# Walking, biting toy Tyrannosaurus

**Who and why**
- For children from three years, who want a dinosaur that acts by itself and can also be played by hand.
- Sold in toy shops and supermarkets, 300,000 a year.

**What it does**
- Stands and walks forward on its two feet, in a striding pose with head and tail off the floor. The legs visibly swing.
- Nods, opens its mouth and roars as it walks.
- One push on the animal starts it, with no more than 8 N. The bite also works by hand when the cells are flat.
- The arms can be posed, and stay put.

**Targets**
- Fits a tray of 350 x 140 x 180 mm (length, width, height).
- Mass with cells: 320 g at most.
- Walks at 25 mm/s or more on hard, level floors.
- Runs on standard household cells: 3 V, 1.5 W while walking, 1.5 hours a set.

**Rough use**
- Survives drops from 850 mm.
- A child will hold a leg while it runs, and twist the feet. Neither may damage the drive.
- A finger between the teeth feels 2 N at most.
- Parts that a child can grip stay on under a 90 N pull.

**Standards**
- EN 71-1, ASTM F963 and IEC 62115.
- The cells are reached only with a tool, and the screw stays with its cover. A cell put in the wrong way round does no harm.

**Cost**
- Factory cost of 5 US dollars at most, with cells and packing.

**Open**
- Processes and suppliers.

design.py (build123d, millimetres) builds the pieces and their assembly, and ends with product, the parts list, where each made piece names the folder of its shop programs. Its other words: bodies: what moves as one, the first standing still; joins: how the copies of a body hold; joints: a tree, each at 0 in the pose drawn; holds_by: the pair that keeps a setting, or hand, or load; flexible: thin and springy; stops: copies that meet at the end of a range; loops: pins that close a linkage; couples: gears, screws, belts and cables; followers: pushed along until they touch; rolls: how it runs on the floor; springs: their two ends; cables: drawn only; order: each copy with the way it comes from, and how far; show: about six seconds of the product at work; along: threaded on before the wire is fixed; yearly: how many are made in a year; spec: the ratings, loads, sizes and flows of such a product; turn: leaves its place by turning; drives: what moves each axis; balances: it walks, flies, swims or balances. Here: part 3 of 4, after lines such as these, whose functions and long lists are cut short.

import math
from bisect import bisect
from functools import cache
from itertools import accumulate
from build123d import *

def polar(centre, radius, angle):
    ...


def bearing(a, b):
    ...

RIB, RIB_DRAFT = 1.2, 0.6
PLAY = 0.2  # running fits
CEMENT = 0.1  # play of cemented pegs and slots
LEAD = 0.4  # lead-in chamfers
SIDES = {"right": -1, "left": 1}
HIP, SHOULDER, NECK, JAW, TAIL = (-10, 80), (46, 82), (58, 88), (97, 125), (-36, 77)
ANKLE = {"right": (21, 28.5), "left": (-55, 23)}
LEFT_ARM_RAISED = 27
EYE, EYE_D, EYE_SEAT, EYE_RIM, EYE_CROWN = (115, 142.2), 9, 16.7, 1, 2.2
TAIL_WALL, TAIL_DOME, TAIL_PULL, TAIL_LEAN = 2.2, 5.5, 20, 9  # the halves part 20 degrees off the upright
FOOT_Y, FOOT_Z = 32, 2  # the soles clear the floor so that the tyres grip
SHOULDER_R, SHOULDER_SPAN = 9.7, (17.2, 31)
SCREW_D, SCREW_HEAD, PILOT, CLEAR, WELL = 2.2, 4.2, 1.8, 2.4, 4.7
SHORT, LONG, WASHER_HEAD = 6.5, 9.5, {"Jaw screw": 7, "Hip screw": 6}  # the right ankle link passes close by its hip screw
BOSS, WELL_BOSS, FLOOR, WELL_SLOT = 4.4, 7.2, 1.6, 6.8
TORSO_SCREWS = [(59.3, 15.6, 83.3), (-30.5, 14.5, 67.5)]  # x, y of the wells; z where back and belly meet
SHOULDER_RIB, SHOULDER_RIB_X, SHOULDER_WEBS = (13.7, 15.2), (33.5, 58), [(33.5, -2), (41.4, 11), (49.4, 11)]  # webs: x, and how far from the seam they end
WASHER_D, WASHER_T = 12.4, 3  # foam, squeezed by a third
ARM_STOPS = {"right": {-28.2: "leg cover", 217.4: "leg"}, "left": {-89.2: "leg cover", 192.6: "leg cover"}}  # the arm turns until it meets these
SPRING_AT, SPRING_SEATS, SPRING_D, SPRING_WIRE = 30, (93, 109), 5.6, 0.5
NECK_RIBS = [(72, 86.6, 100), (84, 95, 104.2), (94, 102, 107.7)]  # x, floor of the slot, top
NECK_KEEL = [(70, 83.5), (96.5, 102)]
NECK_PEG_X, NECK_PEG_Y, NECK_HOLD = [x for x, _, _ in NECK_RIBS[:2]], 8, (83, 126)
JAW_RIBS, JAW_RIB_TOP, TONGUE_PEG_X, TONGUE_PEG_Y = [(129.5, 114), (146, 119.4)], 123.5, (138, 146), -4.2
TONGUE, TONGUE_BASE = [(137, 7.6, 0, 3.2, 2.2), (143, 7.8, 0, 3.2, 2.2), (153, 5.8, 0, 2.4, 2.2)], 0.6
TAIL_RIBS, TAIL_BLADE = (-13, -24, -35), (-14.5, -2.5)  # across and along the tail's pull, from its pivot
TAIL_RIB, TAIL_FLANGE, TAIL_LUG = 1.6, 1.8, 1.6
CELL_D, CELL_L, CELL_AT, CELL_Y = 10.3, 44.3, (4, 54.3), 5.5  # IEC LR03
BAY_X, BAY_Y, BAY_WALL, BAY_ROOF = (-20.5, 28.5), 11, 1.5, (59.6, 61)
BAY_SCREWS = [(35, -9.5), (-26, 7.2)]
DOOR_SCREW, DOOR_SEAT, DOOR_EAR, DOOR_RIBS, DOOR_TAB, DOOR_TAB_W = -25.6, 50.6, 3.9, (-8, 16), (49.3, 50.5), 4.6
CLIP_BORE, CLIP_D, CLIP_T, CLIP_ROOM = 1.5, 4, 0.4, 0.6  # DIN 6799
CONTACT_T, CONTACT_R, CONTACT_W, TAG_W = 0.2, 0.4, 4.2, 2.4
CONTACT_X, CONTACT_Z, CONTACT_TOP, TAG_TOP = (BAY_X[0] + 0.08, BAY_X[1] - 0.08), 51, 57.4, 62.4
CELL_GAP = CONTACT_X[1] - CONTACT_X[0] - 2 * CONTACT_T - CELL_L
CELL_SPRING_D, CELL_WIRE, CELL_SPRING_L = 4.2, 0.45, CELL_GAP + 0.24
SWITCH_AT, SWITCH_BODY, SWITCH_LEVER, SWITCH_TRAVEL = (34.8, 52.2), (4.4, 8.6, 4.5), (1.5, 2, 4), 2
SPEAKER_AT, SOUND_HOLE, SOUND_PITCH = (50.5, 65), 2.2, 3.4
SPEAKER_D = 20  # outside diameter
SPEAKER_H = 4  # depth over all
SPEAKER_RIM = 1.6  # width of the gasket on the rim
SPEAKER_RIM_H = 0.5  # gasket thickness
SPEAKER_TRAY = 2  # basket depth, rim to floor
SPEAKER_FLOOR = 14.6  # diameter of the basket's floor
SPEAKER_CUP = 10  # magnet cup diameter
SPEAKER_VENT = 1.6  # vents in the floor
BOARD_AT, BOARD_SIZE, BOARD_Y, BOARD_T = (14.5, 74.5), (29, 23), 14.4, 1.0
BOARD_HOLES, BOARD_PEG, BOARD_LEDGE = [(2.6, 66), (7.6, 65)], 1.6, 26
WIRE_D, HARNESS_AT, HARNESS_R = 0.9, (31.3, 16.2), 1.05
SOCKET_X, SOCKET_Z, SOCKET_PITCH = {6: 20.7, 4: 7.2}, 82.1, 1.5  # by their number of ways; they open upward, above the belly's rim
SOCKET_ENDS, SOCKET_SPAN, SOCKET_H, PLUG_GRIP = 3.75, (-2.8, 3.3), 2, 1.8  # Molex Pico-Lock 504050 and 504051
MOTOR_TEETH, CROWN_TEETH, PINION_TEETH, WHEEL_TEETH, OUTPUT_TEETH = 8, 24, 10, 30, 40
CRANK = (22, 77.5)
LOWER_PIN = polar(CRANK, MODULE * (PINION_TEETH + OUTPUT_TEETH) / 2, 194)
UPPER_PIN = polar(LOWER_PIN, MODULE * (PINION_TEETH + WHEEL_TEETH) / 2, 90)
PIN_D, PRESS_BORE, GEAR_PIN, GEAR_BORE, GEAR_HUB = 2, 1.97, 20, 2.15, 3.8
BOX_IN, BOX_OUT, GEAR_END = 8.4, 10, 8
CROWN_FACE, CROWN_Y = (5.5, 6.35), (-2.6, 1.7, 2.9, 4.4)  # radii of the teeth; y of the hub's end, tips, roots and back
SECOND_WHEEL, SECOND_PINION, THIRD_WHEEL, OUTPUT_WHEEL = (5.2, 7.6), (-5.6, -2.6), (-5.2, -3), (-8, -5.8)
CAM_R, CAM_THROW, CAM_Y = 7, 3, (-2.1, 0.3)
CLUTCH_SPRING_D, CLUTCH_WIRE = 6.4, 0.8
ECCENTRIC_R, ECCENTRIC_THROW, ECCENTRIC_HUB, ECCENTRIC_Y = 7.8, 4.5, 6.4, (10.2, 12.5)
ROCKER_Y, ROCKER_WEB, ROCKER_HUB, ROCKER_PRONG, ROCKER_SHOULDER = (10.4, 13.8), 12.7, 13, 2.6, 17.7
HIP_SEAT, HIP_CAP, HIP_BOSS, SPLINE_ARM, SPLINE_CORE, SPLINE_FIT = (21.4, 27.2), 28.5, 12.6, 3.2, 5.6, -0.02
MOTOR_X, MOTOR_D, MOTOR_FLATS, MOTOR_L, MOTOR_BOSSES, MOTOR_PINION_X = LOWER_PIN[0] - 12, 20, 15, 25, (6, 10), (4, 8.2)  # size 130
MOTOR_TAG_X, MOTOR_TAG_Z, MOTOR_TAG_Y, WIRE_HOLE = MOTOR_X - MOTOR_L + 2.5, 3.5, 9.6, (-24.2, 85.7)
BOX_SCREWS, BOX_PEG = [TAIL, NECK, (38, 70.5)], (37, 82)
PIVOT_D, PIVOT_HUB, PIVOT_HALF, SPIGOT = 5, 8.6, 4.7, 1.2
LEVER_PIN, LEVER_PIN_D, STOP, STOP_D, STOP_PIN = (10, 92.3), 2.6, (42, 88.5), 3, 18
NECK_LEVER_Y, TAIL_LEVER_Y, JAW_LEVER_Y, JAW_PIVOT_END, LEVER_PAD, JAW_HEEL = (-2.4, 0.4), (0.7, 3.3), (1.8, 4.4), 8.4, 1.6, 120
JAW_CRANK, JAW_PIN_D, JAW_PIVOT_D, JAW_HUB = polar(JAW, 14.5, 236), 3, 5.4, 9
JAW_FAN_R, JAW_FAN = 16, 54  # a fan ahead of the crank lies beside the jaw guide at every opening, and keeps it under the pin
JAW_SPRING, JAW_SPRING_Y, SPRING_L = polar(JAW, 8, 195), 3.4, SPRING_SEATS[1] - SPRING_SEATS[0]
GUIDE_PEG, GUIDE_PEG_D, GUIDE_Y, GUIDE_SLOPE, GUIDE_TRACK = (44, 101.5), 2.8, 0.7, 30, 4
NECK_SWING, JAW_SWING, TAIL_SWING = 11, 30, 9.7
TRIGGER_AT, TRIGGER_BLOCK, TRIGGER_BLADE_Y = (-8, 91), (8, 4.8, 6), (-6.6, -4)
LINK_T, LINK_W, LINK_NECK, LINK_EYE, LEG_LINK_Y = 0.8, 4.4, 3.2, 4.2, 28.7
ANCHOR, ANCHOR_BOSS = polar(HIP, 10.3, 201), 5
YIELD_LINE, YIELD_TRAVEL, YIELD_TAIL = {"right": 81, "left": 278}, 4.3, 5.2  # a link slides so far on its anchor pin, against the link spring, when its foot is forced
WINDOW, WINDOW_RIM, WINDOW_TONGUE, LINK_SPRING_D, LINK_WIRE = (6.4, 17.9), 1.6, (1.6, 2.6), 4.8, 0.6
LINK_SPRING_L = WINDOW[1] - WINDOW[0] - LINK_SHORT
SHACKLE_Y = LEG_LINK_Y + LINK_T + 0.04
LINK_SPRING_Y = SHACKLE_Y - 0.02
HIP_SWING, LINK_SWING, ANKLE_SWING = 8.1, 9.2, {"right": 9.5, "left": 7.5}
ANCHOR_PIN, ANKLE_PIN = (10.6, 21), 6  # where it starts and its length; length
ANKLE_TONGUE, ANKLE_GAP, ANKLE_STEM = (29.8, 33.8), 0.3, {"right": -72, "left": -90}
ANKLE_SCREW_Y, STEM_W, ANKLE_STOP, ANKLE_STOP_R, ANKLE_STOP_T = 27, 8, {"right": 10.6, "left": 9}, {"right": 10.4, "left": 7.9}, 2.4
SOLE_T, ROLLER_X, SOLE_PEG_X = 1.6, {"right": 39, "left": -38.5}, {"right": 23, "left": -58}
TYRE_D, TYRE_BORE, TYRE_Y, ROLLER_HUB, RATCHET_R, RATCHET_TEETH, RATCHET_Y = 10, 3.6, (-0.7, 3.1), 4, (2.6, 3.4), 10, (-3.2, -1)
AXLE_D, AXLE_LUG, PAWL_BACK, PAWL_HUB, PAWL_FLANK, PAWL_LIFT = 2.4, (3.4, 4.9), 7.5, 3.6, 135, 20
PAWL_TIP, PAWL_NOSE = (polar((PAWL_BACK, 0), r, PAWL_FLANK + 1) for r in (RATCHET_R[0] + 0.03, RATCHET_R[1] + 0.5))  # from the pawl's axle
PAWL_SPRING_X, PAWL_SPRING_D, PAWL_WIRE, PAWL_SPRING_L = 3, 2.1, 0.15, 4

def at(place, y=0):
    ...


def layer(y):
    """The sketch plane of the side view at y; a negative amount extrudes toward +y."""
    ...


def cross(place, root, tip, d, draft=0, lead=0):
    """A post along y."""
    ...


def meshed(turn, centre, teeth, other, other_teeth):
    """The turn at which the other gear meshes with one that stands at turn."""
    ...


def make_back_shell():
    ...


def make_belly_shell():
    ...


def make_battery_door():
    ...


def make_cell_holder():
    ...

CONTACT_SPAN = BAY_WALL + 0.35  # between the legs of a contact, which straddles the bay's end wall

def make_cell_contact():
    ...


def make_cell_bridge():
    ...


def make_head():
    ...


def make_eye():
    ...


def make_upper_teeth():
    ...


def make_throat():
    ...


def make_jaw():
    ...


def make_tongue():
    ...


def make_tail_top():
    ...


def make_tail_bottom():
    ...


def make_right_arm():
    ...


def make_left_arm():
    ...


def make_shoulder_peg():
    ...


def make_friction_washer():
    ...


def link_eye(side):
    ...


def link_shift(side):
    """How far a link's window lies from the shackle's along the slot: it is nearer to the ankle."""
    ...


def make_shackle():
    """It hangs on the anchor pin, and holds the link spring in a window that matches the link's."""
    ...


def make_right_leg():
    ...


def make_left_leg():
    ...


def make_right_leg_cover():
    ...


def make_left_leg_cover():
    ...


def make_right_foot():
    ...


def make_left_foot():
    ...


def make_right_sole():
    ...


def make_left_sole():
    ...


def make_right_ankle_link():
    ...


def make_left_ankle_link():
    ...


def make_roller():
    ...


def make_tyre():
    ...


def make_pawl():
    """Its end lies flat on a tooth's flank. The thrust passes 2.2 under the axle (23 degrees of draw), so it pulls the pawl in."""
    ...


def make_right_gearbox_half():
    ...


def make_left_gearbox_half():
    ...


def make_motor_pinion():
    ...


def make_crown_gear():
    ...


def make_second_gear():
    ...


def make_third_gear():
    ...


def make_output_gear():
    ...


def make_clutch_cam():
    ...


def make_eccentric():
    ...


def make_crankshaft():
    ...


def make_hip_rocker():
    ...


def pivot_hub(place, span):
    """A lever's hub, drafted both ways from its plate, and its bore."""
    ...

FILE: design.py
def make_neck_lever():
    pad, seat = CRANK[1] - CAM_THROW + CAM_R + 0.02, SPRING_SEATS[0]
    hub, bore = pivot_hub(NECK, NECK_LEVER_Y)
    with BuildPart() as lever:
        with BuildSketch(layer(NECK_LEVER_Y[0])) as plate:
            Polygon((10, 89.2), (15, 88.5), (CRANK[0] - 4.5, pad), (34, pad), (38, 80), (48, 80), (62, 81), *NECK_KEEL, (100, 121), (94, 129), (81, 123), (49, seat), (24, seat), (10, 95.4), align=None)
            for place, radius in ((LEVER_PIN, 3.2), (JAW, 5.2)):
                with Locations(place):
                    Circle(radius)
            with Locations((SPRING_AT, seat)):
                Rectangle(3.2, 6)
            with Locations(NECK_HOLD):
                Rectangle(5, 8, align=(Align.CENTER, Align.MAX))
            with Locations(*[(x, floor) for x, floor, _ in NECK_RIBS]):  # the keel's notches ride on the throat's ribs
                Rectangle(RIB + 0.2, 4, align=(Align.CENTER, Align.MAX), mode=Mode.SUBTRACT)
        extrude(amount=NECK_LEVER_Y[0] - NECK_LEVER_Y[1])
        with BuildSketch(layer(NECK_LEVER_Y[0])):  # it is thicker where it meets its stop and carries the head
            add(plate.sketch_local)
            offset(amount=-0.2)
            with Locations((STOP[0] - 6, STOP[1])):
                Rectangle(40, 40, align=(Align.MAX, Align.CENTER), mode=Mode.SUBTRACT)
        extrude(amount=LEVER_PAD)
        with BuildSketch(layer(NECK_LEVER_Y[0] - LEVER_PAD)):
            with BuildLine():
                travel = CenterArc(NECK, math.dist(NECK, STOP), bearing(NECK, STOP) + 0.3, NECK_SWING - 0.6)
            SlotArc(travel, STOP_D + PLAY)
        extrude(amount=-5, taper=-0.5, mode=Mode.SUBTRACT)
        add([*hub, cross(LEVER_PIN, NECK_LEVER_Y[1], TAIL_LEVER_Y[1] + 0.4, LEVER_PIN_D, 0.5), cross(LEVER_PIN, NECK_LEVER_Y[0], TRIGGER_BLADE_Y[0], LEVER_PIN_D, 0.5)])
        add([cross(JAW, NECK_LEVER_Y[1], JAW_LEVER_Y[0] - 0.1, JAW_PIVOT_D + 2), cross(JAW, NECK_LEVER_Y[1], JAW_PIVOT_END, JAW_PIVOT_D, 0.5, LEAD)])
        add([bore, cross(JAW, 10, -2.6, PILOT - 0.1, 0.5)], mode=Mode.SUBTRACT)
    return lever.part


def make_tail_lever():
    """The tail's weight keeps its finger under the neck lever's pin; pressing the tail lifts that pin. Its foot stops on the motor's cradle."""
    hub, bore = pivot_hub(TAIL, TAIL_LEVER_Y)
    (low, high), (x, z), (near, far), half = TAIL_BLADE, LEVER_PIN, TAIL_LEVER_Y, PIVOT_HALF - PLAY
    finger, rest = z - LEVER_PIN_D / 2 - 0.05, LOWER_PIN[1] + MOTOR_D / 2 + RIB + 0.25
    front, rear = TAIL_RIBS[0] + TAIL_RIB / 2 + 0.25, TAIL_RIBS[-1] - TAIL_RIB / 2 - 0.25
    with BuildPart() as lever:
        with BuildSketch(layer(near)) as arm:
            Polygon((TAIL[0] + 3, TAIL[1]), (-30, 85), (-26, 87.6), (-15, 87.6), (-13, rest), (-8, rest), (-6, 87.6), (2, 87.6), (5, 88), (x + 6.5, 88), (x + 6.5, finger), (x - 2.5, finger),
                    (x - 5, z + 2), (-30, 93.3), (-36, 90.5), (TAIL[0] - 6, TAIL[1] - 1), align=None)
        extrude(amount=near - far)
        with BuildSketch(layer(near)):  # the arm is thicker from the hub to its foot
            add(arm.sketch_local)
            offset(amount=-0.2)
            with Locations((-4, z)):
                Rectangle(30, 30, align=(Align.MIN, Align.CENTER), mode=Mode.SUBTRACT)
        extrude(amount=LEVER_PAD)
        with BuildSketch(layer(near)) as blade:  # the blade is an I-beam; it lies in the tail's ribs, between its lugs
            with Locations(Location(TAIL, -TAIL_PULL)):
                Polygon((-0.6, 3.6), (front + 2, high), (rear - 2, high), (rear - 2, low), (front + 4, low), (2.6, -2.6), align=None)
                with Locations(*[(u, (low + high) / 2) for u in (front + 0.9, rear - 0.9)]):
                    Rectangle(1.8, high - low + 2 * TAIL_LUG)
        for side in (-half, half):
            extrude(blade.sketch, amount=near - side, taper=0.6)
        for web, way in ((near, 1), (far, -1)):
            with BuildSketch(layer(web)):
                with Locations(Location(TAIL, -TAIL_PULL)):
                    Polygon((-3.6, -3.4), (front + 3, high - TAIL_FLANGE), (rear, high - TAIL_FLANGE), (rear, low + TAIL_FLANGE), (front + 3, low + TAIL_FLANGE), (-1.6, -5), align=None)
            extrude(amount=6 * way, taper=-0.6, mode=Mode.SUBTRACT)
        add(hub)
        add(bore, mode=Mode.SUBTRACT)
    return lever.part

def make_jaw_lever():
    """The jaw spring presses on its tail and shuts the mouth with 25 mN m: 0.35 N at the front teeth, 0.65 N at the rear ones."""
    ((x0, floor0), (x1, floor1)), top, (x, seat) = JAW_RIBS, JAW_RIB_TOP - 0.1, JAW_SPRING
    with BuildPart() as lever:
        with BuildSketch(layer(JAW_LEVER_Y[0])) as arm:
            Polygon((JAW[0], 121), (103, JAW_HEEL), (121.5, JAW_HEEL), (x0 - 2.5, floor0 - 1.6), (x0 + 2, floor0 - 1.6), (x1 - 2, floor1 - 1.4), (x1 + 2.4, floor1 - 1.4), (x1 + 2.4, top),
                    (133, top), (129, 126.2), (124, 130.6), (116, 132), (JAW[0], 129), align=None)
            fillet(arm.vertices().filter_by(lambda v: (v.X, v.Y) in ((121.5, JAW_HEEL), (133, top))), 3)
            with Locations(*JAW_RIBS):  # the keel's notches ride on the jaw's ribs
                Rectangle(RIB + 0.2, 3, align=(Align.CENTER, Align.MAX), mode=Mode.SUBTRACT)
        extrude(amount=JAW_LEVER_Y[0] - JAW_LEVER_Y[1])
        with BuildSketch(layer(JAW_LEVER_Y[0])) as crank:  # crank and fan, and the spring's seat and tongue
            SlotCenterPoint(((JAW[0] + JAW_CRANK[0]) / 2, (JAW[1] + JAW_CRANK[1]) / 2), JAW_CRANK, JAW_PIN_D + 2.4)
            Polygon((JAW[0], seat), (x + 1.5, seat), (x - 0.3, seat + 2.4), (x - 1.1, seat + 2.4), (x - 1.5, seat), (x - 3.2, seat), (x - 3.2, seat - 2), JAW_CRANK, align=None)
            with Locations(JAW):
                Circle(JAW_HUB / 2 + 0.2)
            with Locations(Location(JAW, bearing(JAW, JAW_CRANK))):
                Circle(JAW_FAN_R, JAW_FAN, align=None)
            fillet(crank.vertices().sort_by(Axis.X)[-1], 1)
        extrude(amount=JAW_LEVER_Y[0] - JAW_LEVER_Y[1])
        with BuildSketch(layer(JAW_LEVER_Y[1])):  # the arm is thicker than the crank
            add(arm.sketch_local)
            offset(amount=-0.2)
        extrude(amount=-LEVER_PAD)
        add([cross(JAW, JAW_LEVER_Y[1], JAW_PIVOT_END - PLAY, JAW_HUB, 0.5), cross(JAW_CRANK, JAW_LEVER_Y[0], NECK_LEVER_Y[1] + 0.15, JAW_PIN_D)])
        add(cross(JAW, 1, 9, JAW_PIVOT_D + 0.15, 0.5), mode=Mode.SUBTRACT)
    return lever.part


def make_jaw_guide():
    """A fixed plate under the jaw lever's pin: it lifts the pin, and so opens the jaw, as the neck goes down. It can't force the jaw shut on a finger."""
    under_pin = polar(JAW_CRANK, JAW_PIN_D / 2 + PLAY, GUIDE_SLOPE - 90)
    rear, front = (polar(under_pin, s * GUIDE_TRACK, GUIDE_SLOPE) for s in (-1, 1))
    with BuildPart() as guide:
        with BuildSketch() as plate:
            Polygon(STOP, (46.5, 90), (53, 95), (72, 101.3), (92, 108.6), polar(front, 2.4, GUIDE_SLOPE - 90), front, rear, (64, 108.4), (GUIDE_PEG[0], GUIDE_PEG[1] + 3), GUIDE_PEG, align=None)
            fillet(plate.vertices(), 0.8)
            SlotCenterPoint(((STOP[0] + GUIDE_PEG[0]) / 2, (STOP[1] + GUIDE_PEG[1]) / 2), GUIDE_PEG, 7)
            for place, d in ((STOP, STOP_D + 0.05), (GUIDE_PEG, GUIDE_PEG_D + 0.1)):
                with Locations(place):
                    Circle(d / 2, mode=Mode.SUBTRACT)
        extrude(amount=LINK_T)
    return guide.part


def coil(outer, wire, length):
    with BuildPart() as spring:
        with BuildSketch():
            Circle(outer / 2)
            Circle(outer / 2 - wire, mode=Mode.SUBTRACT)
        extrude(amount=length)
    return spring.part


def make_return_spring():
    return coil(SPRING_D, SPRING_WIRE, SPRING_L)


def make_clutch_spring():
    return coil(CLUTCH_SPRING_D, CLUTCH_WIRE, GEAR_END - CAM_Y[1])


def make_cell_spring():
    return coil(CELL_SPRING_D, CELL_WIRE, CELL_SPRING_L)


def make_link_spring():
    return coil(LINK_SPRING_D, LINK_WIRE, LINK_SPRING_L)


def make_pawl_spring():
    return coil(PAWL_SPRING_D, PAWL_WIRE, PAWL_SPRING_L)


def on_board(place):
    """That place as seen from the board's parts side, which faces +y."""
    return BOARD_AT[0] - place[0], place[1] - BOARD_AT[1]


def make_board():
    with BuildPart() as board:
        with BuildSketch():
            RectangleRounded(*BOARD_SIZE, 1)
            for place, d in zip(BOARD_HOLES, (CLEAR, BOARD_PEG + 0.1)):
                with Locations(on_board(place)):
                    Circle(d / 2, mode=Mode.SUBTRACT)
        extrude(amount=BOARD_T)
    return board.part


# ---------------------------------------------------------------- Bought parts

ON_FLOOR, HANGING = (Align.CENTER, Align.CENTER, Align.MIN), (Align.CENTER, Align.CENTER, Align.MAX)


def turned(profile):
    with BuildPart() as part:
        with BuildSketch(Plane.XZ):
            Polygon(*profile, align=None)
        revolve(axis=Axis.Z)
    return part.part


def tapping_screw(length, washer=0, neck=0):
    """ISO 7049 ST2.2 pan head; with a washer head or a captive neck as toy makers buy them."""
    r, head = SCREW_D / 2, SCREW_HEAD / 2
    under = [(r, -neck), (CLIP_BORE / 2, -neck), (CLIP_BORE / 2, 0)] if neck else [(r, 0)]
    rim = [(washer / 2, 0), (washer / 2, 0.6), (head, 0.6)] if washer else [(head, 0)]
    with BuildPart() as screw:
        add(turned([(0, -length), (0.2, -length), (r, 1.76 - length), *under, *rim, (head, 1.06), (1.4, 1.83), (0, 1.83)]))
        with Locations((0, 0, 1.83)):
            Box(2, 0.5, 2, mode=Mode.SUBTRACT)
            Box(0.5, 2, 2, mode=Mode.SUBTRACT)
    return screw.part


def make_short_screw():
    return tapping_screw(SHORT)


def make_long_screw():
    return tapping_screw(LONG)


def make_jaw_screw():
    return tapping_screw(LONG, washer=WASHER_HEAD["Jaw screw"])


def make_hip_screw():
    return tapping_screw(LONG, washer=WASHER_HEAD["Hip screw"])


def make_door_screw():
    return tapping_screw(8, neck=FLOOR + CLIP_ROOM)


def make_door_clip():
    with BuildPart() as clip:
        with BuildSketch():
            Circle(CLIP_D / 2)
            Circle(CLIP_BORE / 2, mode=Mode.SUBTRACT)
            Rectangle(CLIP_D, 1.3, align=(Align.MIN, Align.CENTER), mode=Mode.SUBTRACT)
        extrude(amount=CLIP_T)
    return clip.part


def dowel(length, d=PIN_D):
    r = d / 2
    return turned([(0, 0), (r - 0.3, 0), (r, 0.3), (r, length - 0.3), (r - 0.3, length), (0, length)])


def make_gear_pin():
    return dowel(GEAR_PIN)


def make_anchor_pin():
    return dowel(ANCHOR_PIN[1])


def make_ankle_pin():
    r = PIN_D / 2
    return turned([(0, -0.6), (1.6, -0.6), (1.6, 0), (r, 0), (r, ANKLE_PIN - 0.3), (r - 0.3, ANKLE_PIN), (0, ANKLE_PIN)])


def make_stop_pin():
    return dowel(STOP_PIN, STOP_D)


def make_cell():
    r = CELL_D / 2
    return turned([(0, 0), (r - 0.4, 0), (r, 0.5), (r, CELL_L - 1.7), (r - 0.4, CELL_L - 1.2), (1.85, CELL_L - 1.2), (1.85, CELL_L), (0, CELL_L)])


def make_motor():
    with BuildPart() as motor:
        for less, top, length in ((0, 0, MOTOR_L - 5), (1, 5 - MOTOR_L, 5)):  # can and end cap
            with BuildSketch(Plane.XY.offset(top)):
                Circle((MOTOR_D - less) / 2)
                Rectangle(MOTOR_D + 1, MOTOR_FLATS - less, mode=Mode.INTERSECT)
            extrude(amount=-length)
        fillet(motor.faces().sort_by(Axis.Z)[-1].edges(), 0.9)
        Cylinder(MOTOR_BOSSES[0] / 2, 1.6, align=ON_FLOOR)
        Cylinder(PIN_D / 2 + 0.02, 5.2, mode=Mode.SUBTRACT)
        with Locations((0, 0, -MOTOR_L)):
            Cylinder(MOTOR_BOSSES[1] / 2, 2, align=HANGING)
        with Locations(*[(s * MOTOR_TAG_Z, MOTOR_TAG_Y - 1.5, MOTOR_TAG_X - MOTOR_X) for s in (-1, 1)]):
            Box(2, 3, 0.4)  # terminals
    return motor.part


def make_motor_shaft():
    return turned([(0, -2.5), (PIN_D / 2, -2.5), (PIN_D / 2, 9.3), (PIN_D / 2 - 0.2, 9.5), (0, 9.5)])


def make_speaker_basket():
    a, b, g = SPEAKER_D / 2 - SPEAKER_RIM - 0.8, SPEAKER_FLOOR / 2, -SPEAKER_RIM_H
    with BuildPart() as basket:
        with BuildSketch(Plane.XZ):  # 0.5 mm sheet, pressed to a tray with a flat rim
            with BuildLine():
                Polyline((0, -SPEAKER_TRAY), (b, -SPEAKER_TRAY), (a, g), (SPEAKER_D / 2, g), (SPEAKER_D / 2, g - 0.5), (a + 0.5, g - 0.5), (b + 0.4, -SPEAKER_TRAY - 0.5), (0, -SPEAKER_TRAY - 0.5), close=True)
            make_face()
        revolve(axis=Axis.Z)
        with PolarLocations((SPEAKER_CUP + SPEAKER_FLOOR) / 4, 6):
            Cylinder(SPEAKER_VENT / 2, 100, mode=Mode.SUBTRACT)
        with Locations((0, 0, -SPEAKER_H)):
            Cylinder(SPEAKER_CUP / 2, SPEAKER_H - SPEAKER_TRAY, align=(Align.CENTER, Align.CENTER, Align.MIN))  # the magnet in its cup
        fillet(basket.edges().group_by(Axis.Z)[0], 0.5)
    return basket.part


def make_speaker_cone():
    a, g, c = SPEAKER_D / 2 - SPEAKER_RIM, -SPEAKER_RIM_H, SPEAKER_CUP * 0.36
    roll, low = 0.07 * SPEAKER_D, -SPEAKER_TRAY + 0.6
    with BuildPart() as cone:
        with BuildSketch(Plane.XZ):  # rim, roll, cone and dome: one curve drawn twice, 0.25 mm apart
            with BuildLine():
                for up in (0, 0.25):
                    Line((a - 0.02, g + up), (a - 0.8, g + up))
                    ThreePointArc((a - 0.8, g + up), (a - 0.8 - roll / 2, g + up + 0.1 * roll), (a - 0.8 - roll, g + up))
                    Line((a - 0.8 - roll, g + up), (c, low + up))
                    ThreePointArc((c, low + up), (c / 2, low + up + 0.19 * c), (0, low + up + 0.25 * c))
                Line((a - 0.02, g), (a - 0.02, g + 0.25))
                Line((0, low + 0.25 * c), (0, low + 0.25 * c + 0.25))
            make_face()
        revolve(axis=Axis.Z)
    return cone.part


def make_speaker_gasket():
    with BuildPart() as gasket:
        Cylinder(SPEAKER_D / 2, SPEAKER_RIM_H, align=(Align.CENTER, Align.CENTER, Align.MAX))
        Cylinder(SPEAKER_D / 2 - SPEAKER_RIM, SPEAKER_RIM_H, align=(Align.CENTER, Align.CENTER, Align.MAX), mode=Mode.SUBTRACT)
    return gasket.part


def make_speaker_terminals():
    wide = (SPEAKER_FLOOR - SPEAKER_CUP) / 2 - 0.6
    with BuildPart() as terminals:
        with Locations((0, -(SPEAKER_FLOOR + SPEAKER_CUP) / 4, -SPEAKER_TRAY - 0.5)):
            Box(SPEAKER_CUP * 0.38, wide, 0.6, align=(Align.CENTER, Align.CENTER, Align.MAX))
        with Locations((-SPEAKER_CUP * 0.1, -(SPEAKER_FLOOR + SPEAKER_CUP) / 4, -SPEAKER_TRAY - 1.1), (SPEAKER_CUP * 0.1, -(SPEAKER_FLOOR + SPEAKER_CUP) / 4, -SPEAKER_TRAY - 1.1)):
            Cylinder(min(wide, SPEAKER_CUP * 0.2) * 0.4, 0.2, align=(Align.CENTER, Align.CENTER, Align.MAX))  # solder
    return terminals.part


def make_switch_body():
    wide, long, high = SWITCH_BODY
    with BuildPart() as body:  # lever down
        Box(wide, long, high, align=ON_FLOOR)
        Box(SWITCH_LEVER[0] + 0.2, SWITCH_LEVER[1] + SWITCH_TRAVEL + 0.2, 2, mode=Mode.SUBTRACT)
        with Locations(*[(0, y, high) for y in (-2, 0, 2)]):
            Box(0.4, 0.6, 3.2, align=ON_FLOOR)
        with Locations(*[(0, y, high) for y in (-4.1, 4.1)]):  # the frame's legs
            Box(1.1, 0.3, 3, align=ON_FLOOR)
    return body.part


def make_switch_lever():
    with BuildPart() as lever:
        with Locations((0, -SWITCH_TRAVEL / 2, 0.95)):
            Box(*SWITCH_LEVER[:2], SWITCH_LEVER[2] + 0.95, align=HANGING)
    return lever.part


def plug_nose(ways, play=0):
    """What goes into the socket: a flat body with a key on top, off its middle, and a catch at each side."""
    wide, (rear, mouth) = ways * SOCKET_PITCH + 2.2 + 2 * play, SOCKET_SPAN
    with BuildPart() as nose:
        with Locations((0, rear + 1.2 - play, 0.35 - play)):
            Box(wide, mouth - rear - 1.2 + 2 * play, 1.3 + 2 * play, align=(Align.CENTER, Align.MIN, Align.MIN))
        with Locations((SOCKET_PITCH, mouth + play, SOCKET_H)):
            Box(0.8 + 2 * play, 3 + 2 * play, 1, align=(Align.CENTER, Align.MAX, Align.MAX))
        with BuildSketch(Plane.XY.offset(0.6 - play)):
            Polygon(*[(s * (wide / 2 + out), y) for s in (1, -1) for out, y in ((0, -0.2 - play), (0.3, 1), (0.3, 1.4), (0, 1.6 + play))[::s]], align=None)
        extrude(amount=0.8 + 2 * play)
    return nose.part


def make_socket(ways):
    with BuildPart() as socket:
        with Locations((0, SOCKET_SPAN[0], 0)):
            Box(ways * SOCKET_PITCH + SOCKET_ENDS, SOCKET_SPAN[1] - SOCKET_SPAN[0], SOCKET_H, align=(Align.CENTER, Align.MIN, Align.MIN))
        add(plug_nose(ways, 0.04), mode=Mode.SUBTRACT)
    return socket.part


def make_plug(ways):
    with BuildPart() as plug:
        with Locations((0, SOCKET_SPAN[1], 0)):
            Box(ways * SOCKET_PITCH + SOCKET_ENDS, PLUG_GRIP, SOCKET_H, align=(Align.CENTER, Align.MIN, Align.MIN))
        add(plug_nose(ways))
    return plug.part


def make_trigger_switch():
    """Two bronze leaves in a block. The neck lever's pin holds the long one down; it rises onto the short one as the mouth opens.
    Open, it also tells the chip that the crank is at home."""
    (long, wide, high), reach = TRIGGER_BLOCK, LEVER_PIN[0] - TRIGGER_AT[0]
    under_pin = LEVER_PIN[1] - LEVER_PIN_D / 2 - 0.05 - TRIGGER_AT[1]
    with BuildPart() as switch:
        with Locations((0, wide / 2 - BOX_IN, 0)):
            Box(long, wide, high)
        for z, end in ((under_pin, reach + 3), (under_pin + 1.2, reach - 3.5)):
            with Locations((-long / 2 - 3, sum(TRIGGER_BLADE_Y) / 2, z)):
                Box(end + long / 2 + 3, TRIGGER_BLADE_Y[1] - TRIGGER_BLADE_Y[0], 0.2, align=(Align.MIN, Align.CENTER, Align.MAX))
        add([cross((dx, -1.5), -10, 0, 2 + 2 * CEMENT) for dx in (-2, 2)], mode=Mode.SUBTRACT)
    return switch.part


# ---------------------------------------------------------------- Assembly

CRANK_LINE = bearing(HIP, CRANK)
THIRD_TURN = meshed(0, CRANK, OUTPUT_TEETH, LOWER_PIN, PINION_TEETH)
SECOND_TURN = meshed(THIRD_TURN, LOWER_PIN, WHEEL_TEETH, UPPER_PIN, PINION_TEETH)
CROWN_TURN = meshed(SECOND_TURN, UPPER_PIN, WHEEL_TEETH, LOWER_PIN, PINION_TEETH)
MOTOR_TURN = (180 - CROWN_TURN * CROWN_TEETH) / MOTOR_TEETH
MOTOR_AT, LEVER_Y = (MOTOR_X, LOWER_PIN[1]), sum(NECK_LEVER_Y) / 2
TO_LEFT, TO_RIGHT, UPSIDE_DOWN, TURNED_ROUND = Rot(X=-90), Rot(X=90), Rot(X=180), Rot(Z=180)  # where a piece's +z then points


def on(place, y=0, turn=0):
    """At that place in the side view, turned anticlockwise."""
    return Pos(at(place, y)) * Rot(Y=-turn)


def roller_at(side, back=0):
    return at((ROLLER_X[side] - back, TYRE_D / 2), SIDES[side] * FOOT_Y)


def socket_at(ways):
    return on((SOCKET_X[ways], SOCKET_Z), BOARD_Y + BOARD_T) * TURNED_ROUND * TO_RIGHT


def window_end(side, end):
    return at(polar(ANCHOR, WINDOW[0] + max(link_shift(side), 0) + end * LINK_SPRING_L, YIELD_LINE[side]), SIDES[side] * LINK_SPRING_Y)


def pawl_seat(side, rise=0):
    return roller_at(side, PAWL_BACK) + Vector(PAWL_SPRING_X, sum(RATCHET_Y) / 2, PAWL_NOSE[1] + rise)


if __name__ == "__main__":
    short_screw, long_screw, hip_screw = make_short_screw(), make_long_screw(), make_hip_screw()
    gear_pin, anchor_pin, ankle_pin = make_gear_pin(), make_anchor_pin(), make_ankle_pin()
    eccentric, hip_rocker, shoulder_peg, friction_washer, eye = make_eccentric(), make_hip_rocker(), make_shoulder_peg(), make_friction_washer(), make_eye()
    roller, tyre, pawl, cell, cell_contact, cell_spring = make_roller(), make_tyre(), make_pawl(), make_cell(), make_cell_contact(), make_cell_spring()
    return_spring, shackle, link_spring, pawl_spring = make_return_spring(), make_shackle(), make_link_spring(), make_pawl_spring()
    assembly = Compound(children=[
        Location() * make_belly_shell(),  # Belly shell-1
        Location() * make_back_shell(),  # Back shell-1
        *[Pos(x, s * y, z - FLOOR) * UPSIDE_DOWN * long_screw for x, y, z in TORSO_SCREWS for s in (-1, 1)],  # Torso screw
        Location() * make_cell_holder(),  # Cell holder-1
        *[Pos(x, y, BAY_ROOF[1]) * short_screw for x, y in BAY_SCREWS],  # Holder screw
        *[Pos(CONTACT_X[1], s * CELL_Y, CONTACT_Z) * cell_contact for s in (-1, 1)],  # Cell contact
        Pos(CONTACT_X[0], 0, CONTACT_Z) * TURNED_ROUND * make_cell_bridge(),  # Cell bridge contact-1
        *[on(CELL_AT, s * CELL_Y, 90 * s) * Pos(Z=-(CELL_L + CELL_SPRING_L) / 2) * cell_spring for s in (-1, 1)],  # Cell spring
        *[on(CELL_AT, s * CELL_Y, 90 * s) * Pos(Z=-(CELL_L - CELL_GAP) / 2) * cell for s in (-1, 1)],  # Cell
        Location() * make_battery_door(),  # Battery door-1
        Pos(DOOR_SCREW, 0, DOOR_SEAT) * UPSIDE_DOWN * make_door_screw(),  # Door screw-1
        Pos(DOOR_SCREW, 0, DOOR_SEAT + FLOOR + 0.1) * make_door_clip(),  # Door screw clip-1
        on(SWITCH_AT) * make_switch_body(),  # Slide switch-1
        on(SWITCH_AT) * make_switch_lever(),  # Slide switch lever-1
        on(SPEAKER_AT) * UPSIDE_DOWN * make_speaker_basket(),  # Speaker basket-1
        on(SPEAKER_AT) * UPSIDE_DOWN * make_speaker_cone(),  # Speaker cone-1
        on(SPEAKER_AT) * UPSIDE_DOWN * make_speaker_gasket(),  # Speaker gasket-1
        on(SPEAKER_AT) * UPSIDE_DOWN * make_speaker_terminals(),  # Speaker terminals-1
        Location() * make_right_gearbox_half(),  # Right gearbox half-1
        Location() * make_left_gearbox_half(),  # Left gearbox half-1
        *[on(p, -PIVOT_HALF - SPIGOT - FLOOR) * TO_RIGHT * long_screw for p in BOX_SCREWS],  # Gearbox screw
        *[on(p, -GEAR_PIN / 2) * TO_LEFT * gear_pin for p in (LOWER_PIN, UPPER_PIN)],  # Gear pin
        on(STOP, -STOP_PIN / 2) * TO_LEFT * make_stop_pin(),  # Stop pin-1
        on(MOTOR_AT, 0, -90) * make_motor(),  # Motor-1
        on(MOTOR_AT, 0, -90) * make_motor_shaft(),  # Motor shaft-1
        on(MOTOR_AT) * Rot(X=MOTOR_TURN) * Rot(Z=-90) * make_motor_pinion(),  # Motor pinion-1
        on(LOWER_PIN, 0, CROWN_TURN) * make_crown_gear(),  # Crown gear-1
        on(UPPER_PIN, 0, SECOND_TURN) * make_second_gear(),  # Second gear-1
        on(LOWER_PIN, 0, THIRD_TURN) * make_third_gear(),  # Third gear-1
        on(CRANK) * make_output_gear(),  # Output gear-1
        on(CRANK) * make_clutch_cam(),  # Clutch cam-1
        on(CRANK, CAM_Y[1]) * TO_LEFT * make_clutch_spring(),  # Clutch spring-1
        on(CRANK, 0, CRANK_LINE) * make_crankshaft(),  # Crankshaft-1
        *[on(CRANK, 0, CRANK_LINE) * flip * eccentric for flip in (TURNED_ROUND, Location())],  # Eccentric
        *[on(HIP, 0, CRANK_LINE) * flip * hip_rocker for flip in (UPSIDE_DOWN, Location())],  # Hip rocker
        on(TRIGGER_AT) * make_trigger_switch(),  # Trigger switch-1
        on(BOARD_AT, BOARD_Y) * TURNED_ROUND * TO_RIGHT * make_board(),  # Sound and motor board-1
        socket_at(6) * make_socket(6),  # Belly socket-1
        socket_at(6) * make_plug(6),  # Belly plug-1
        socket_at(4) * make_socket(4),  # Gearbox socket-1
        socket_at(4) * make_plug(4),  # Gearbox plug-1
        on(BOARD_HOLES[0], BOARD_Y + BOARD_T) * TO_LEFT * short_screw,  # Board screw-1
        Location() * make_neck_lever(),  # Neck lever-1
        Pos(SPRING_AT, LEVER_Y, SPRING_SEATS[0]) * return_spring,  # Return spring-1
        on(JAW_SPRING, JAW_SPRING_Y) * return_spring,  # Return spring-2
        Location() * make_throat(),  # Throat-1
        Location() * make_head(),  # Head-1
        *[on(EYE, s * EYE_SEAT) * flip * eye for s, flip in ((-1, TURNED_ROUND), (1, Location()))],  # Eye
        Location() * make_upper_teeth(),  # Upper teeth-1
        Pos(Y=GUIDE_Y + LINK_T) * TO_RIGHT * make_jaw_guide(),  # Jaw guide-1
        Location() * make_jaw_lever(),  # Jaw lever-1
        on(JAW, JAW_PIVOT_END) * TO_LEFT * make_jaw_screw(),  # Jaw screw-1
        Location() * make_jaw(),  # Lower jaw-1
        Pos(Z=JAW_RIB_TOP + TONGUE_BASE) * make_tongue(),  # Tongue-1
        Location() * make_tail_lever(),  # Tail lever-1
        Location() * make_tail_top(),  # Tail top-1
        Location() * make_tail_bottom(),  # Tail bottom-1
        on(SHOULDER) * make_right_arm(),  # Right arm-1
        on(SHOULDER, 0, LEFT_ARM_RAISED) * make_left_arm(),  # Left arm-1
        on(SHOULDER) * TURNED_ROUND * shoulder_peg,  # Shoulder peg-1
        on(SHOULDER, 0, LEFT_ARM_RAISED) * shoulder_peg,  # Shoulder peg-2
        *[on(SHOULDER, (s * (SHOULDER_RIB[1] + SHOULDER_SPAN[0]) - WASHER_T) / 2) * TO_LEFT * friction_washer for s in (-1, 1)],  # Friction washer
        *[on(ANCHOR, s * ANCHOR_PIN[0]) * way * anchor_pin for s, way in ((-1, TO_RIGHT), (1, TO_LEFT))],  # Anchor pin
        Location() * make_right_leg_cover(),  # Right leg cover-1
        Location() * make_left_leg_cover(),  # Left leg cover-1
        *[on(HIP, s * HIP_CAP) * way * hip_screw for s, way in ((-1, TO_RIGHT), (1, TO_LEFT))],  # Hip screw
        on(ANCHOR, -LEG_LINK_Y) * TO_RIGHT * make_right_ankle_link(),  # Right ankle link-1
        on(ANCHOR, LEG_LINK_Y + LINK_T) * TO_RIGHT * make_left_ankle_link(),  # Left ankle link-1
        *[on(ANCHOR, s * SHACKLE_Y + LINK_T * (s > 0), YIELD_LINE[side]) * TO_RIGHT * shackle for side, s in SIDES.items()],  # Shackle
        *[Pos(window_end(side, 0)) * Rot(Y=90 - YIELD_LINE[side]) * link_spring for side in SIDES],  # Link spring
        Location() * make_right_leg(),  # Right leg-1
        Location() * make_left_leg(),  # Left leg-1
        *[on(ANKLE[side], s * ANKLE_SCREW_Y) * Rot(X=90 * s) * long_screw for side, s in SIDES.items()],  # Ankle screw
        Location() * make_right_foot(),  # Right foot-1
        Location() * make_left_foot(),  # Left foot-1
        *[on(link_eye(side), s * ANKLE_TONGUE[1]) * Rot(X=90 * s) * ankle_pin for side, s in SIDES.items()],  # Ankle pin
        Location() * make_right_sole(),  # Right sole-1
        Location() * make_left_sole(),  # Left sole-1
        *[Pos(roller_at(side)) * roller for side in SIDES],  # Roller
        *[Pos(roller_at(side)) * tyre for side in SIDES],  # Tyre
        *[Pos(roller_at(side, PAWL_BACK)) * pawl for side in SIDES],  # Pawl
        *[Pos(pawl_seat(side)) * pawl_spring for side in SIDES],  # Pawl spring
    ])


# ---------------------------------------------------------------- Product

RED, WHITE, BLACK = "#a81f2d plastic", "#efeee6 plastic", "black plastic"
ACETAL, X, Y, Z = "acetal (POM)", [1, 0, 0], [0, 1, 0], [0, 0, 1]
RIGHT, DOWN = [0, -1, 0], [0, 0, -1]
MOTOR = "small brushed DC motor 130 with a knurled shaft, suppressed by a varistor ring, CW with plus on its marked tag, 3 V, 12000 rpm, 0.7 mN m rated, 3.5 mN m and 2.1 A at stall"
SLIDE_SWITCH, SPEAKER = "slide switch SPDT, 8.6 x 4.4, 2 mm travel, lever 4, 0.1 A 12 V DC", "small loudspeaker 20 x 4, 8 ohm, 0.5 W"


def made(name, material, finish, **more):
    return {name: {"folder": name.lower().replace(" ", "_"), "material": material, "finish": finish, **more}}


def special_screw(name, grip):
    return {"bought": name, "material": "steel", "finish": "nickel", "grams": 0.3, "threads": [{"male": True, "d": SCREW_D, "pitch": -0.99, "from": [0, 0, grip[0]], "to": [0, 0, grip[1]]}]}


def hinge(name, parent, child, place, y=0, axis=Y, **more):
    return {"name": name, "type": "hinge", "on": parent, "moves": child, "at": list(at(place, y)), "axis": axis, **more}


def put(copies, way=None, travel=40):
    return {"put": copies.split(", "), **({"from": way, "travel": travel} if way else {})}


def lead(colour, *points):
    """An insulated wire, 28 AWG, through those points of the torso."""
    ways = [(Vector(b) - Vector(a)).normalized() for a, b in zip(points, points[1:])]
    return {"d": WIRE_D, "finish": f"{colour} plastic", "through": [["torso", list(p), list((a + b).normalized())] for p, a, b in zip(points, [ways[0], *ways], [*ways, ways[-1]])]}


def into_plug(ways, pin, way, top):
    """A lead's last points: over an arch of that height, from ahead (1) or behind (-1), and down into that way of a plug."""
    x, y, z = SOCKET_X[ways] + SOCKET_PITCH * (pin - (ways + 1) / 2), BOARD_Y + BOARD_T + SOCKET_H / 2, SOCKET_Z + SOCKET_SPAN[1] + PLUG_GRIP
    return (x + way * 2.9, y - 0.8 * (way < 0), top), (x + way * 0.85, y, top - 0.85), (x, y, top - 2.9), (x, y, z)


def harness(pin):
    """The belly's six leads rise twisted together ahead of the board, and arch over into their plug."""
    top, turn = 96.4 - pin, (330, 30, 270, 90, 210, 150)[pin - 1]
    rise = [(*polar(HARNESS_AT, HARNESS_R, turn + twist), z) for twist, z in ((180, 70), (90, 77), (0, 84), (0, top - 2.9))]
    x, y, _ = rise[-1]
    return *rise, (x - 0.85, (y + HARNESS_AT[1]) / 2, top - 0.85), *[(x - 2.9, HARNESS_AT[1], top)] * (pin < 6), *into_plug(6, pin, 1, top)


def over_hip(pin):
    """The gearbox's four leads pass over the hip rocker to their plug."""
    return (-13, 12.4, 87.6 + pin), (-2.5, 12.6, 89.4 + pin), *into_plug(4, pin, -1, 89.8 + pin)


def limb(side):
    """Bodies, joints, loops, joins and steps of one side's arm, leg and foot."""
    s, n, name, out = SIDES[side], 1 + (side == "left"), side.title(), [0, SIDES[side], 0]
    link_y, roller_x = s * (LEG_LINK_Y + LINK_T / 2), ROLLER_X[side]
    chain = ["torso", f"{side} leg", f"{side} foot"]
    way = -1 if side == "left" else 1  # the body rides on the left foot, and the right one reaches down from it
    return {
        "bodies": {f"{side} foot": [f"{name} foot-1", f"{name} sole-1", f"Ankle pin-{n}", f"Pawl spring-{n}"],
                   f"{side} leg": [f"Hip rocker-{n}", f"{name} leg cover-1", f"{name} leg-1", f"Hip screw-{n}", f"Ankle screw-{n}"],
                   f"{side} ankle link": [f"{name} ankle link-1", f"Shackle-{n}", f"Link spring-{n}"],
                   f"{side} arm": [f"{name} arm-1", f"Shoulder peg-{n}", f"Friction washer-{n}"],
                   f"{side} roller": [f"Roller-{n}", f"Tyre-{n}"], f"{side} pawl": [f"Pawl-{n}"]},
        "joints": [*[hinge(f"{side} hip", *chain[:2][::way], HIP, s * HIP_SEAT[0], [0, way, 0], range=[-HIP_SWING, HIP_SWING]),
                     hinge(f"{side} ankle", *chain[1:][::way], ANKLE[side], s * sum(ANKLE_TONGUE) / 2, [0, way, 0], range=[-ANKLE_SWING[side], ANKLE_SWING[side]])][::way],  # the linkage's swing; the stop ribs lie 1 to 1.5 degrees further
                   hinge(f"{side} ankle link", "torso", f"{side} ankle link", ANCHOR, link_y, range=[-LINK_SWING, LINK_SWING]),
                   hinge(f"{side} shoulder", "torso", f"{side} arm", SHOULDER, s * SHOULDER_RIB[1], RIGHT, range=list(ARM_STOPS[side]), holds_by=[f"Friction washer-{n}", "Belly shell-1"]),
                   hinge(f"{side} roller", f"{side} foot", f"{side} roller", (roller_x, TYRE_D / 2), s * FOOT_Y),
                   hinge(f"{side} pawl", f"{side} foot", f"{side} pawl", (roller_x - PAWL_BACK, TYRE_D / 2), s * FOOT_Y, range=[-PAWL_LIFT, 0])],
        "stops": [*[{"joint": f"{side} shoulder", "at": end, "between": [f"{name} arm-1", f"{name} {piece}-1"]} for end, piece in ARM_STOPS[side].items()],
                  {"joint": f"{side} pawl", "at": -PAWL_LIFT, "between": [f"Pawl-{n}", f"{name} foot-1"]}],
        "springs": [{"copy": f"Pawl spring-{n}", "from": [f"{side} pawl", list(pawl_seat(side))], "to": [f"{side} foot", list(pawl_seat(side, PAWL_SPRING_L))]},
                    {"copy": f"Link spring-{n}", "from": [f"{side} ankle link", list(window_end(side, 0))], "to": [f"{side} ankle link", list(window_end(side, 1))]}],
        "loops": [{"between": [f"{side} leg", "crank"], "type": "slot", "at": list(at(polar(CRANK, s * ECCENTRIC_THROW, CRANK_LINE), s * sum(ROCKER_Y) / 2)), "axis": Y, "along": list(at(polar((0, 0), 1, CRANK_LINE)))},
                  {"between": [f"{side} ankle link", f"{side} foot"], "at": list(at(link_eye(side), link_y)), "axis": Y}],
        "followers": [{"joint": f"{side} pawl", "between": [f"Pawl-{n}", f"Roller-{n}"], "toward": 1}],
        "joins": [[f"{name} arm-1", f"Shoulder peg-{n}", "glue"], [f"Eye-{n}", "Head-1", "glue"], [f"Eccentric-{n}", "Crankshaft-1", "press"], [f"Anchor pin-{n}", f"{name} gearbox half-1", "press"],
                  [f"{name} leg cover-1", f"Hip rocker-{n}", "press"], [f"{name} leg-1", f"{name} leg cover-1", "glue"], [f"{name} sole-1", f"{name} foot-1", "glue"], [f"Ankle pin-{n}", f"{name} foot-1", "press"], [f"Tyre-{n}", f"Roller-{n}", "press"]],
        "arm": [{"group": f"{side} arm", "steps": [put(f"Shoulder peg-{n}"), put(f"Friction washer-{n}", out, 10), put(f"{name} arm-1", out, 10)]}, put(f"@{side} arm", Z)],
        "leg": [put(f"Anchor pin-{n}", out, 25), put(f"{name} leg cover-1", out), put(f"Hip screw-{n}", out, 15),
                {"group": f"{side} link", "steps": [put(f"{name} ankle link-1"), put(f"Shackle-{n}", out, 5), put(f"Link spring-{n}", out, 10)]}, put(f"@{side} link", out, 15),
                {"group": f"{side} roller", "steps": [put(f"Roller-{n}"), put(f"Tyre-{n}", Y, 10)]},
                {"group": f"{side} sole", "steps": [put(f"{name} sole-1"), put(f"@{side} roller", Z, 10),
                                                    {**put(f"Pawl-{n}", Z, 10), "turn": {"at": list(roller_at(side, PAWL_BACK)), "axis": RIGHT, "angle": PAWL_LIFT}}]},
                {"group": f"{side} foot", "steps": [put(f"{name} foot-1"), put(f"Pawl spring-{n}", DOWN, 15), put(f"@{side} sole", DOWN, 15), put(f"Ankle pin-{n}", out, 20)]},
                put(f"@{side} foot", out), put(f"{name} leg-1", out), put(f"Ankle screw-{n}", [0, -s, 0], 12)]}


def both(key):
    return [entry for side in SIDES for entry in limb(side)[key]]


IN_TORSO = {"Belly shell": 1, "Back shell": 1, "Torso screw": 4, "Cell holder": 1, "Holder screw": 2, "Cell contact": 2, "Cell bridge contact": 1, "Cell spring": 2, "Cell": 2, "Battery door": 1, "Door screw": 1,
            "Door screw clip": 1, "Slide switch": 1, "Speaker basket": 1, "Speaker cone": 1, "Speaker gasket": 1, "Speaker terminals": 1, "Right gearbox half": 1, "Left gearbox half": 1,
            "Gearbox screw": 3, "Gear pin": 2, "Stop pin": 1, "Anchor pin": 2, "Motor": 1, "Trigger switch": 1, "Sound and motor board": 1, "Board screw": 1, "Jaw guide": 1, "Return spring": 1,
            "Belly socket": 1, "Belly plug": 1, "Gearbox socket": 1, "Gearbox plug": 1}
TAIL_WAY = list(at(polar((0, 0), 1, 90 - TAIL_PULL)))
TAG_X, SWITCH_TAG_Z = CONTACT_X[1] + CONTACT_SPAN + CONTACT_T, SWITCH_AT[1] + SWITCH_BODY[2] + 3.2

product = {
    "name": "Walking and biting toy dinosaur robot (Tyrannosaurus)",
    "yearly": 300000,
    "pieces": {
        **{name: entry for piece in ("Back shell", "Belly shell", "Battery door", "Head", "Right leg", "Left leg", "Right leg cover", "Left leg cover", "Right foot", "Left foot", "Right sole", "Left sole")
           for name, entry in made(piece, "ABS", RED).items()},
        **{name: entry for piece in ("Tail top", "Tail bottom", "Right arm", "Left arm") for name, entry in made(piece, "PVC", RED).items()},
        **{name: entry for piece in ("Cell holder", "Right gearbox half", "Left gearbox half", "Shoulder peg") for name, entry in made(piece, "ABS", BLACK).items()},
        **made("Neck lever", "PC-ABS", BLACK), **made("Jaw lever", "PC-ABS", BLACK), **made("Hip rocker", "PA6-GF30", BLACK), **made("Tail lever", "PA6-GF30", BLACK), **made("Friction washer", "foam", "black rubber"),
        **{name: entry for piece in ("Motor pinion", "Second gear", "Output gear", "Eccentric", "Roller") for name, entry in made(piece, ACETAL, "white plastic").items()},
        **{name: entry for piece in ("Crown gear", "Third gear", "Clutch cam", "Pawl") for name, entry in made(piece, "PA6", "#e6dcc0 plastic").items()},
        **{name: entry for piece in ("Right ankle link", "Left ankle link", "Shackle", "Jaw guide") for name, entry in made(piece, "stainless spring steel 301", "steel").items()},
        **made("Throat", "ABS", "#b8636b plastic"), **made("Lower jaw", "ABS", WHITE), **made("Upper teeth", "PVC", WHITE), **made("Tongue", "PVC", "#c9566a plastic"),

        **made("Eye", "ABS", "#2a1c14 plastic"), **made("Tyre", "TPE", "black rubber"), **made("Crankshaft", "cold-heading steel C10C", "steel"),
        **{name: entry for piece in ("Return spring", "Clutch spring", "Link spring", "Pawl spring") for name, entry in made(piece, "spring steel", "steel").items()},
        **made("Cell spring", "spring steel", "nickel", flexible=True),
        **made("Cell contact", "phosphor bronze", "nickel"), **made("Cell bridge contact", "phosphor bronze", "nickel"),
        **made("Sound and motor board", "FR4", "green"),
        **{name: {"bought": f"TAPPING {SCREW_D}x{LONG}"} for name in ("Torso screw", "Gearbox screw", "Ankle screw")},
        **{name: {"bought": f"TAPPING {SCREW_D}x{SHORT}"} for name in ("Holder screw", "Board screw")},
        **{name: special_screw(f"washer-head tapping screw 2.2 x 9.5, washer {d}", (0, -LONG)) for name, d in WASHER_HEAD.items()},
        "Door screw": special_screw("captive pan-head tapping screw 2.2 x 8", (-FLOOR - CLIP_ROOM, -8)), "Door screw clip": {"bought": f"DIN6799 {CLIP_BORE}"},
        **{name: {"bought": f"hardened steel pin {d} x {length}, knurled at its pressed end", "material": "steel", "finish": "nickel"}
           for name, d, length in (("Gear pin", PIN_D, GEAR_PIN), ("Stop pin", STOP_D, STOP_PIN), ("Anchor pin", PIN_D, ANCHOR_PIN[1]))},
        "Ankle pin": {"bought": f"headed steel pin {PIN_D} x {ANKLE_PIN}, knurled under its head", "material": "steel", "finish": "nickel"},
        **{f"{name} {half}": {"bought": f"keyed wire-to-board {half}, {ways} ways at 1.5 mm, side entry, 3 A", "material": "PA6", "finish": finish, "grams": 0.03 * ways}
           for name, ways in (("Belly", 6), ("Gearbox", 4)) for half, finish in (("socket", "#e6dcc0 plastic"), ("plug", BLACK))},
        "Cell": {"bought": "CELL AAA"},
        "Motor": {"bought": MOTOR, "material": "steel", "finish": "zinc steel", "grams": 16.6},
        "Motor shaft": {"bought": MOTOR, "material": "steel", "finish": "steel", "grams": 0.3},
        "Speaker basket": {"bought": SPEAKER, "material": "zinc steel", "finish": "zinc steel", "grams": 2.4},
        "Speaker cone": {"bought": SPEAKER, "material": "paper or polyester film", "finish": "black", "grams": 0.08, "flexible": True},
        "Speaker gasket": {"bought": SPEAKER, "material": "grey board", "finish": "grey", "grams": 0.04},
        "Speaker terminals": {"bought": SPEAKER, "material": "epoxy board with solder pads", "finish": "green", "grams": 0.01},
        "Slide switch": {"bought": SLIDE_SWITCH, "material": "steel", "finish": "zinc steel", "grams": 0.37},
        "Slide switch lever": {"bought": SLIDE_SWITCH, "material": ACETAL, "finish": BLACK, "grams": 0.04},
        "Trigger switch": {"bought": "leaf switch, two bronze leaves, normally closed, 0.1 A 12 V DC", "material": "phosphor bronze", "finish": "brass", "grams": 0.5}},
    "bodies": {
        **limb("left")["bodies"], **limb("right")["bodies"],
        "torso": [f"{name}-{k + 1}" for name, count in IN_TORSO.items() for k in range(count)],
        "crank": ["Crankshaft-1", "Eccentric-1", "Eccentric-2", "Clutch cam-1", "Clutch spring-1", "Output gear-1"],
        "third gear": ["Third gear-1"], "second gear": ["Second gear-1"], "crown gear": ["Crown gear-1"], "motor shaft": ["Motor shaft-1", "Motor pinion-1"],
        "neck": ["Neck lever-1", "Throat-1", "Head-1", "Eye-1", "Eye-2", "Upper teeth-1", "Jaw screw-1", "Return spring-2"],
        "jaw": ["Jaw lever-1", "Lower jaw-1", "Tongue-1"],
        "tail": ["Tail lever-1", "Tail top-1", "Tail bottom-1"], "switch lever": ["Slide switch lever-1"]},
    "joins": [
        *[[pin, "Right gearbox half-1", "press"] for pin in ("Gear pin-1", "Gear pin-2", "Stop pin-1")], ["Trigger switch-1", "Right gearbox half-1", "glue"],
        ["Motor pinion-1", "Motor shaft-1", "press"], ["Speaker gasket-1", "Belly shell-1", "glue"], ["Cell spring-1", "Cell bridge contact-1", "solder"], ["Cell spring-2", "Cell contact-2", "solder"],
        ["Neck lever-1", "Throat-1", "glue"], ["Head-1", "Throat-1", "glue"], ["Upper teeth-1", "Head-1", "glue"], ["Jaw lever-1", "Lower jaw-1", "glue"], ["Tongue-1", "Lower jaw-1", "glue"],
        *[join for name in ("Belly", "Gearbox") for join in ([f"{name} socket-1", "Sound and motor board-1", "solder"], [f"{name} plug-1", f"{name} socket-1", "snap"])],
        ["Tail top-1", "Tail bottom-1", "glue"], *both("joins")],
    "joints": [
        *limb("left")["joints"], *limb("right")["joints"],
        hinge("crank", "torso", "crank", CRANK), hinge("third gear", "torso", "third gear", LOWER_PIN, THIRD_WHEEL[0]), hinge("second gear", "torso", "second gear", UPPER_PIN),
        hinge("crown gear", "torso", "crown gear", LOWER_PIN, CROWN_Y[2]), hinge("motor shaft", "torso", "motor shaft", MOTOR_AT, axis=X),
        hinge("neck", "torso", "neck", NECK, range=[0, NECK_SWING]), hinge("jaw", "neck", "jaw", JAW, JAW_LEVER_Y[1], range=[0, JAW_SWING]),
        hinge("tail", "torso", "tail", TAIL, axis=RIGHT, range=[0, TAIL_SWING]),
        {"name": "power switch", "type": "slide", "on": "torso", "moves": "switch lever", "at": list(at(SWITCH_AT, -SWITCH_TRAVEL / 2)), "axis": Y, "range": [0, SWITCH_TRAVEL], "holds_by": ["Slide switch lever-1", "Slide switch-1"]}],
    "stops": [*[{"joint": "neck", "at": end, "between": ["Neck lever-1", "Stop pin-1"]} for end in (0, NECK_SWING)],
              {"joint": "jaw", "at": 0, "between": ["Lower jaw-1", "Upper teeth-1"]}, {"joint": "jaw", "at": JAW_SWING, "between": ["Jaw lever-1", "Throat-1"]},
              {"joint": "tail", "at": 0, "between": ["Tail lever-1", "Left gearbox half-1"]}, {"joint": "tail", "at": TAIL_SWING, "between": ["Tail bottom-1", "Belly shell-1"]},
              *[{"joint": "power switch", "at": end, "between": ["Slide switch lever-1", "Slide switch-1"]} for end in (0, SWITCH_TRAVEL)], *both("stops")],
    "loops": both("loops"),
    "couples": [{"follows": "third gear", "drive": "crank", "ratio": -OUTPUT_TEETH / PINION_TEETH, "between": ["Third gear-1", "Output gear-1"]},
                {"follows": "second gear", "drive": "third gear", "ratio": -WHEEL_TEETH / PINION_TEETH, "between": ["Second gear-1", "Third gear-1"]},
                {"follows": "crown gear", "drive": "second gear", "ratio": -WHEEL_TEETH / PINION_TEETH, "between": ["Crown gear-1", "Second gear-1"]},
                {"follows": "motor shaft", "drive": "crown gear", "ratio": CROWN_TEETH / MOTOR_TEETH, "between": ["Motor pinion-1", "Crown gear-1"]}],
    "followers": [{"joint": "neck", "between": ["Neck lever-1", "Clutch cam-1"], "toward": -1}, {"joint": "jaw", "between": ["Jaw lever-1", "Jaw guide-1"], "toward": -1},
                  {"joint": "tail", "between": ["Tail lever-1", "Neck lever-1"], "toward": 1}, *both("followers")],
    "springs": [{"copy": "Return spring-1", "from": ["neck", [SPRING_AT, LEVER_Y, SPRING_SEATS[0]]], "to": ["torso", [SPRING_AT, LEVER_Y, SPRING_SEATS[1]]]},
                {"copy": "Return spring-2", "from": ["jaw", list(at(JAW_SPRING, JAW_SPRING_Y))], "to": ["neck", [JAW_SPRING[0], JAW_SPRING_Y, JAW_SPRING[1] + SPRING_L]]},
                {"copy": "Clutch spring-1", "from": ["crank", list(at(CRANK, CAM_Y[1]))], "to": ["crank", list(at(CRANK, GEAR_END))]},
                *[{"copy": f"Cell spring-{n}", **{end: ["torso", [CELL_AT[0] + s * (CELL_L + way * CELL_SPRING_L) / 2, s * CELL_Y, CELL_AT[1]]] for end, way in (("from", 1), ("to", -1))}}
                  for n, s in ((1, -1), (2, 1))], *both("springs")],
    "drives": [{"joint": "crank", "by": ["Motor-1", "Motor shaft-1"], "rated": 0.05, "peak": 0.08, "speed": 444}],
    "balances": True,
    "rolls": {"along": X, "wheels": [["right roller", "Tyre-1"], ["left roller", "Tyre-2"]]},
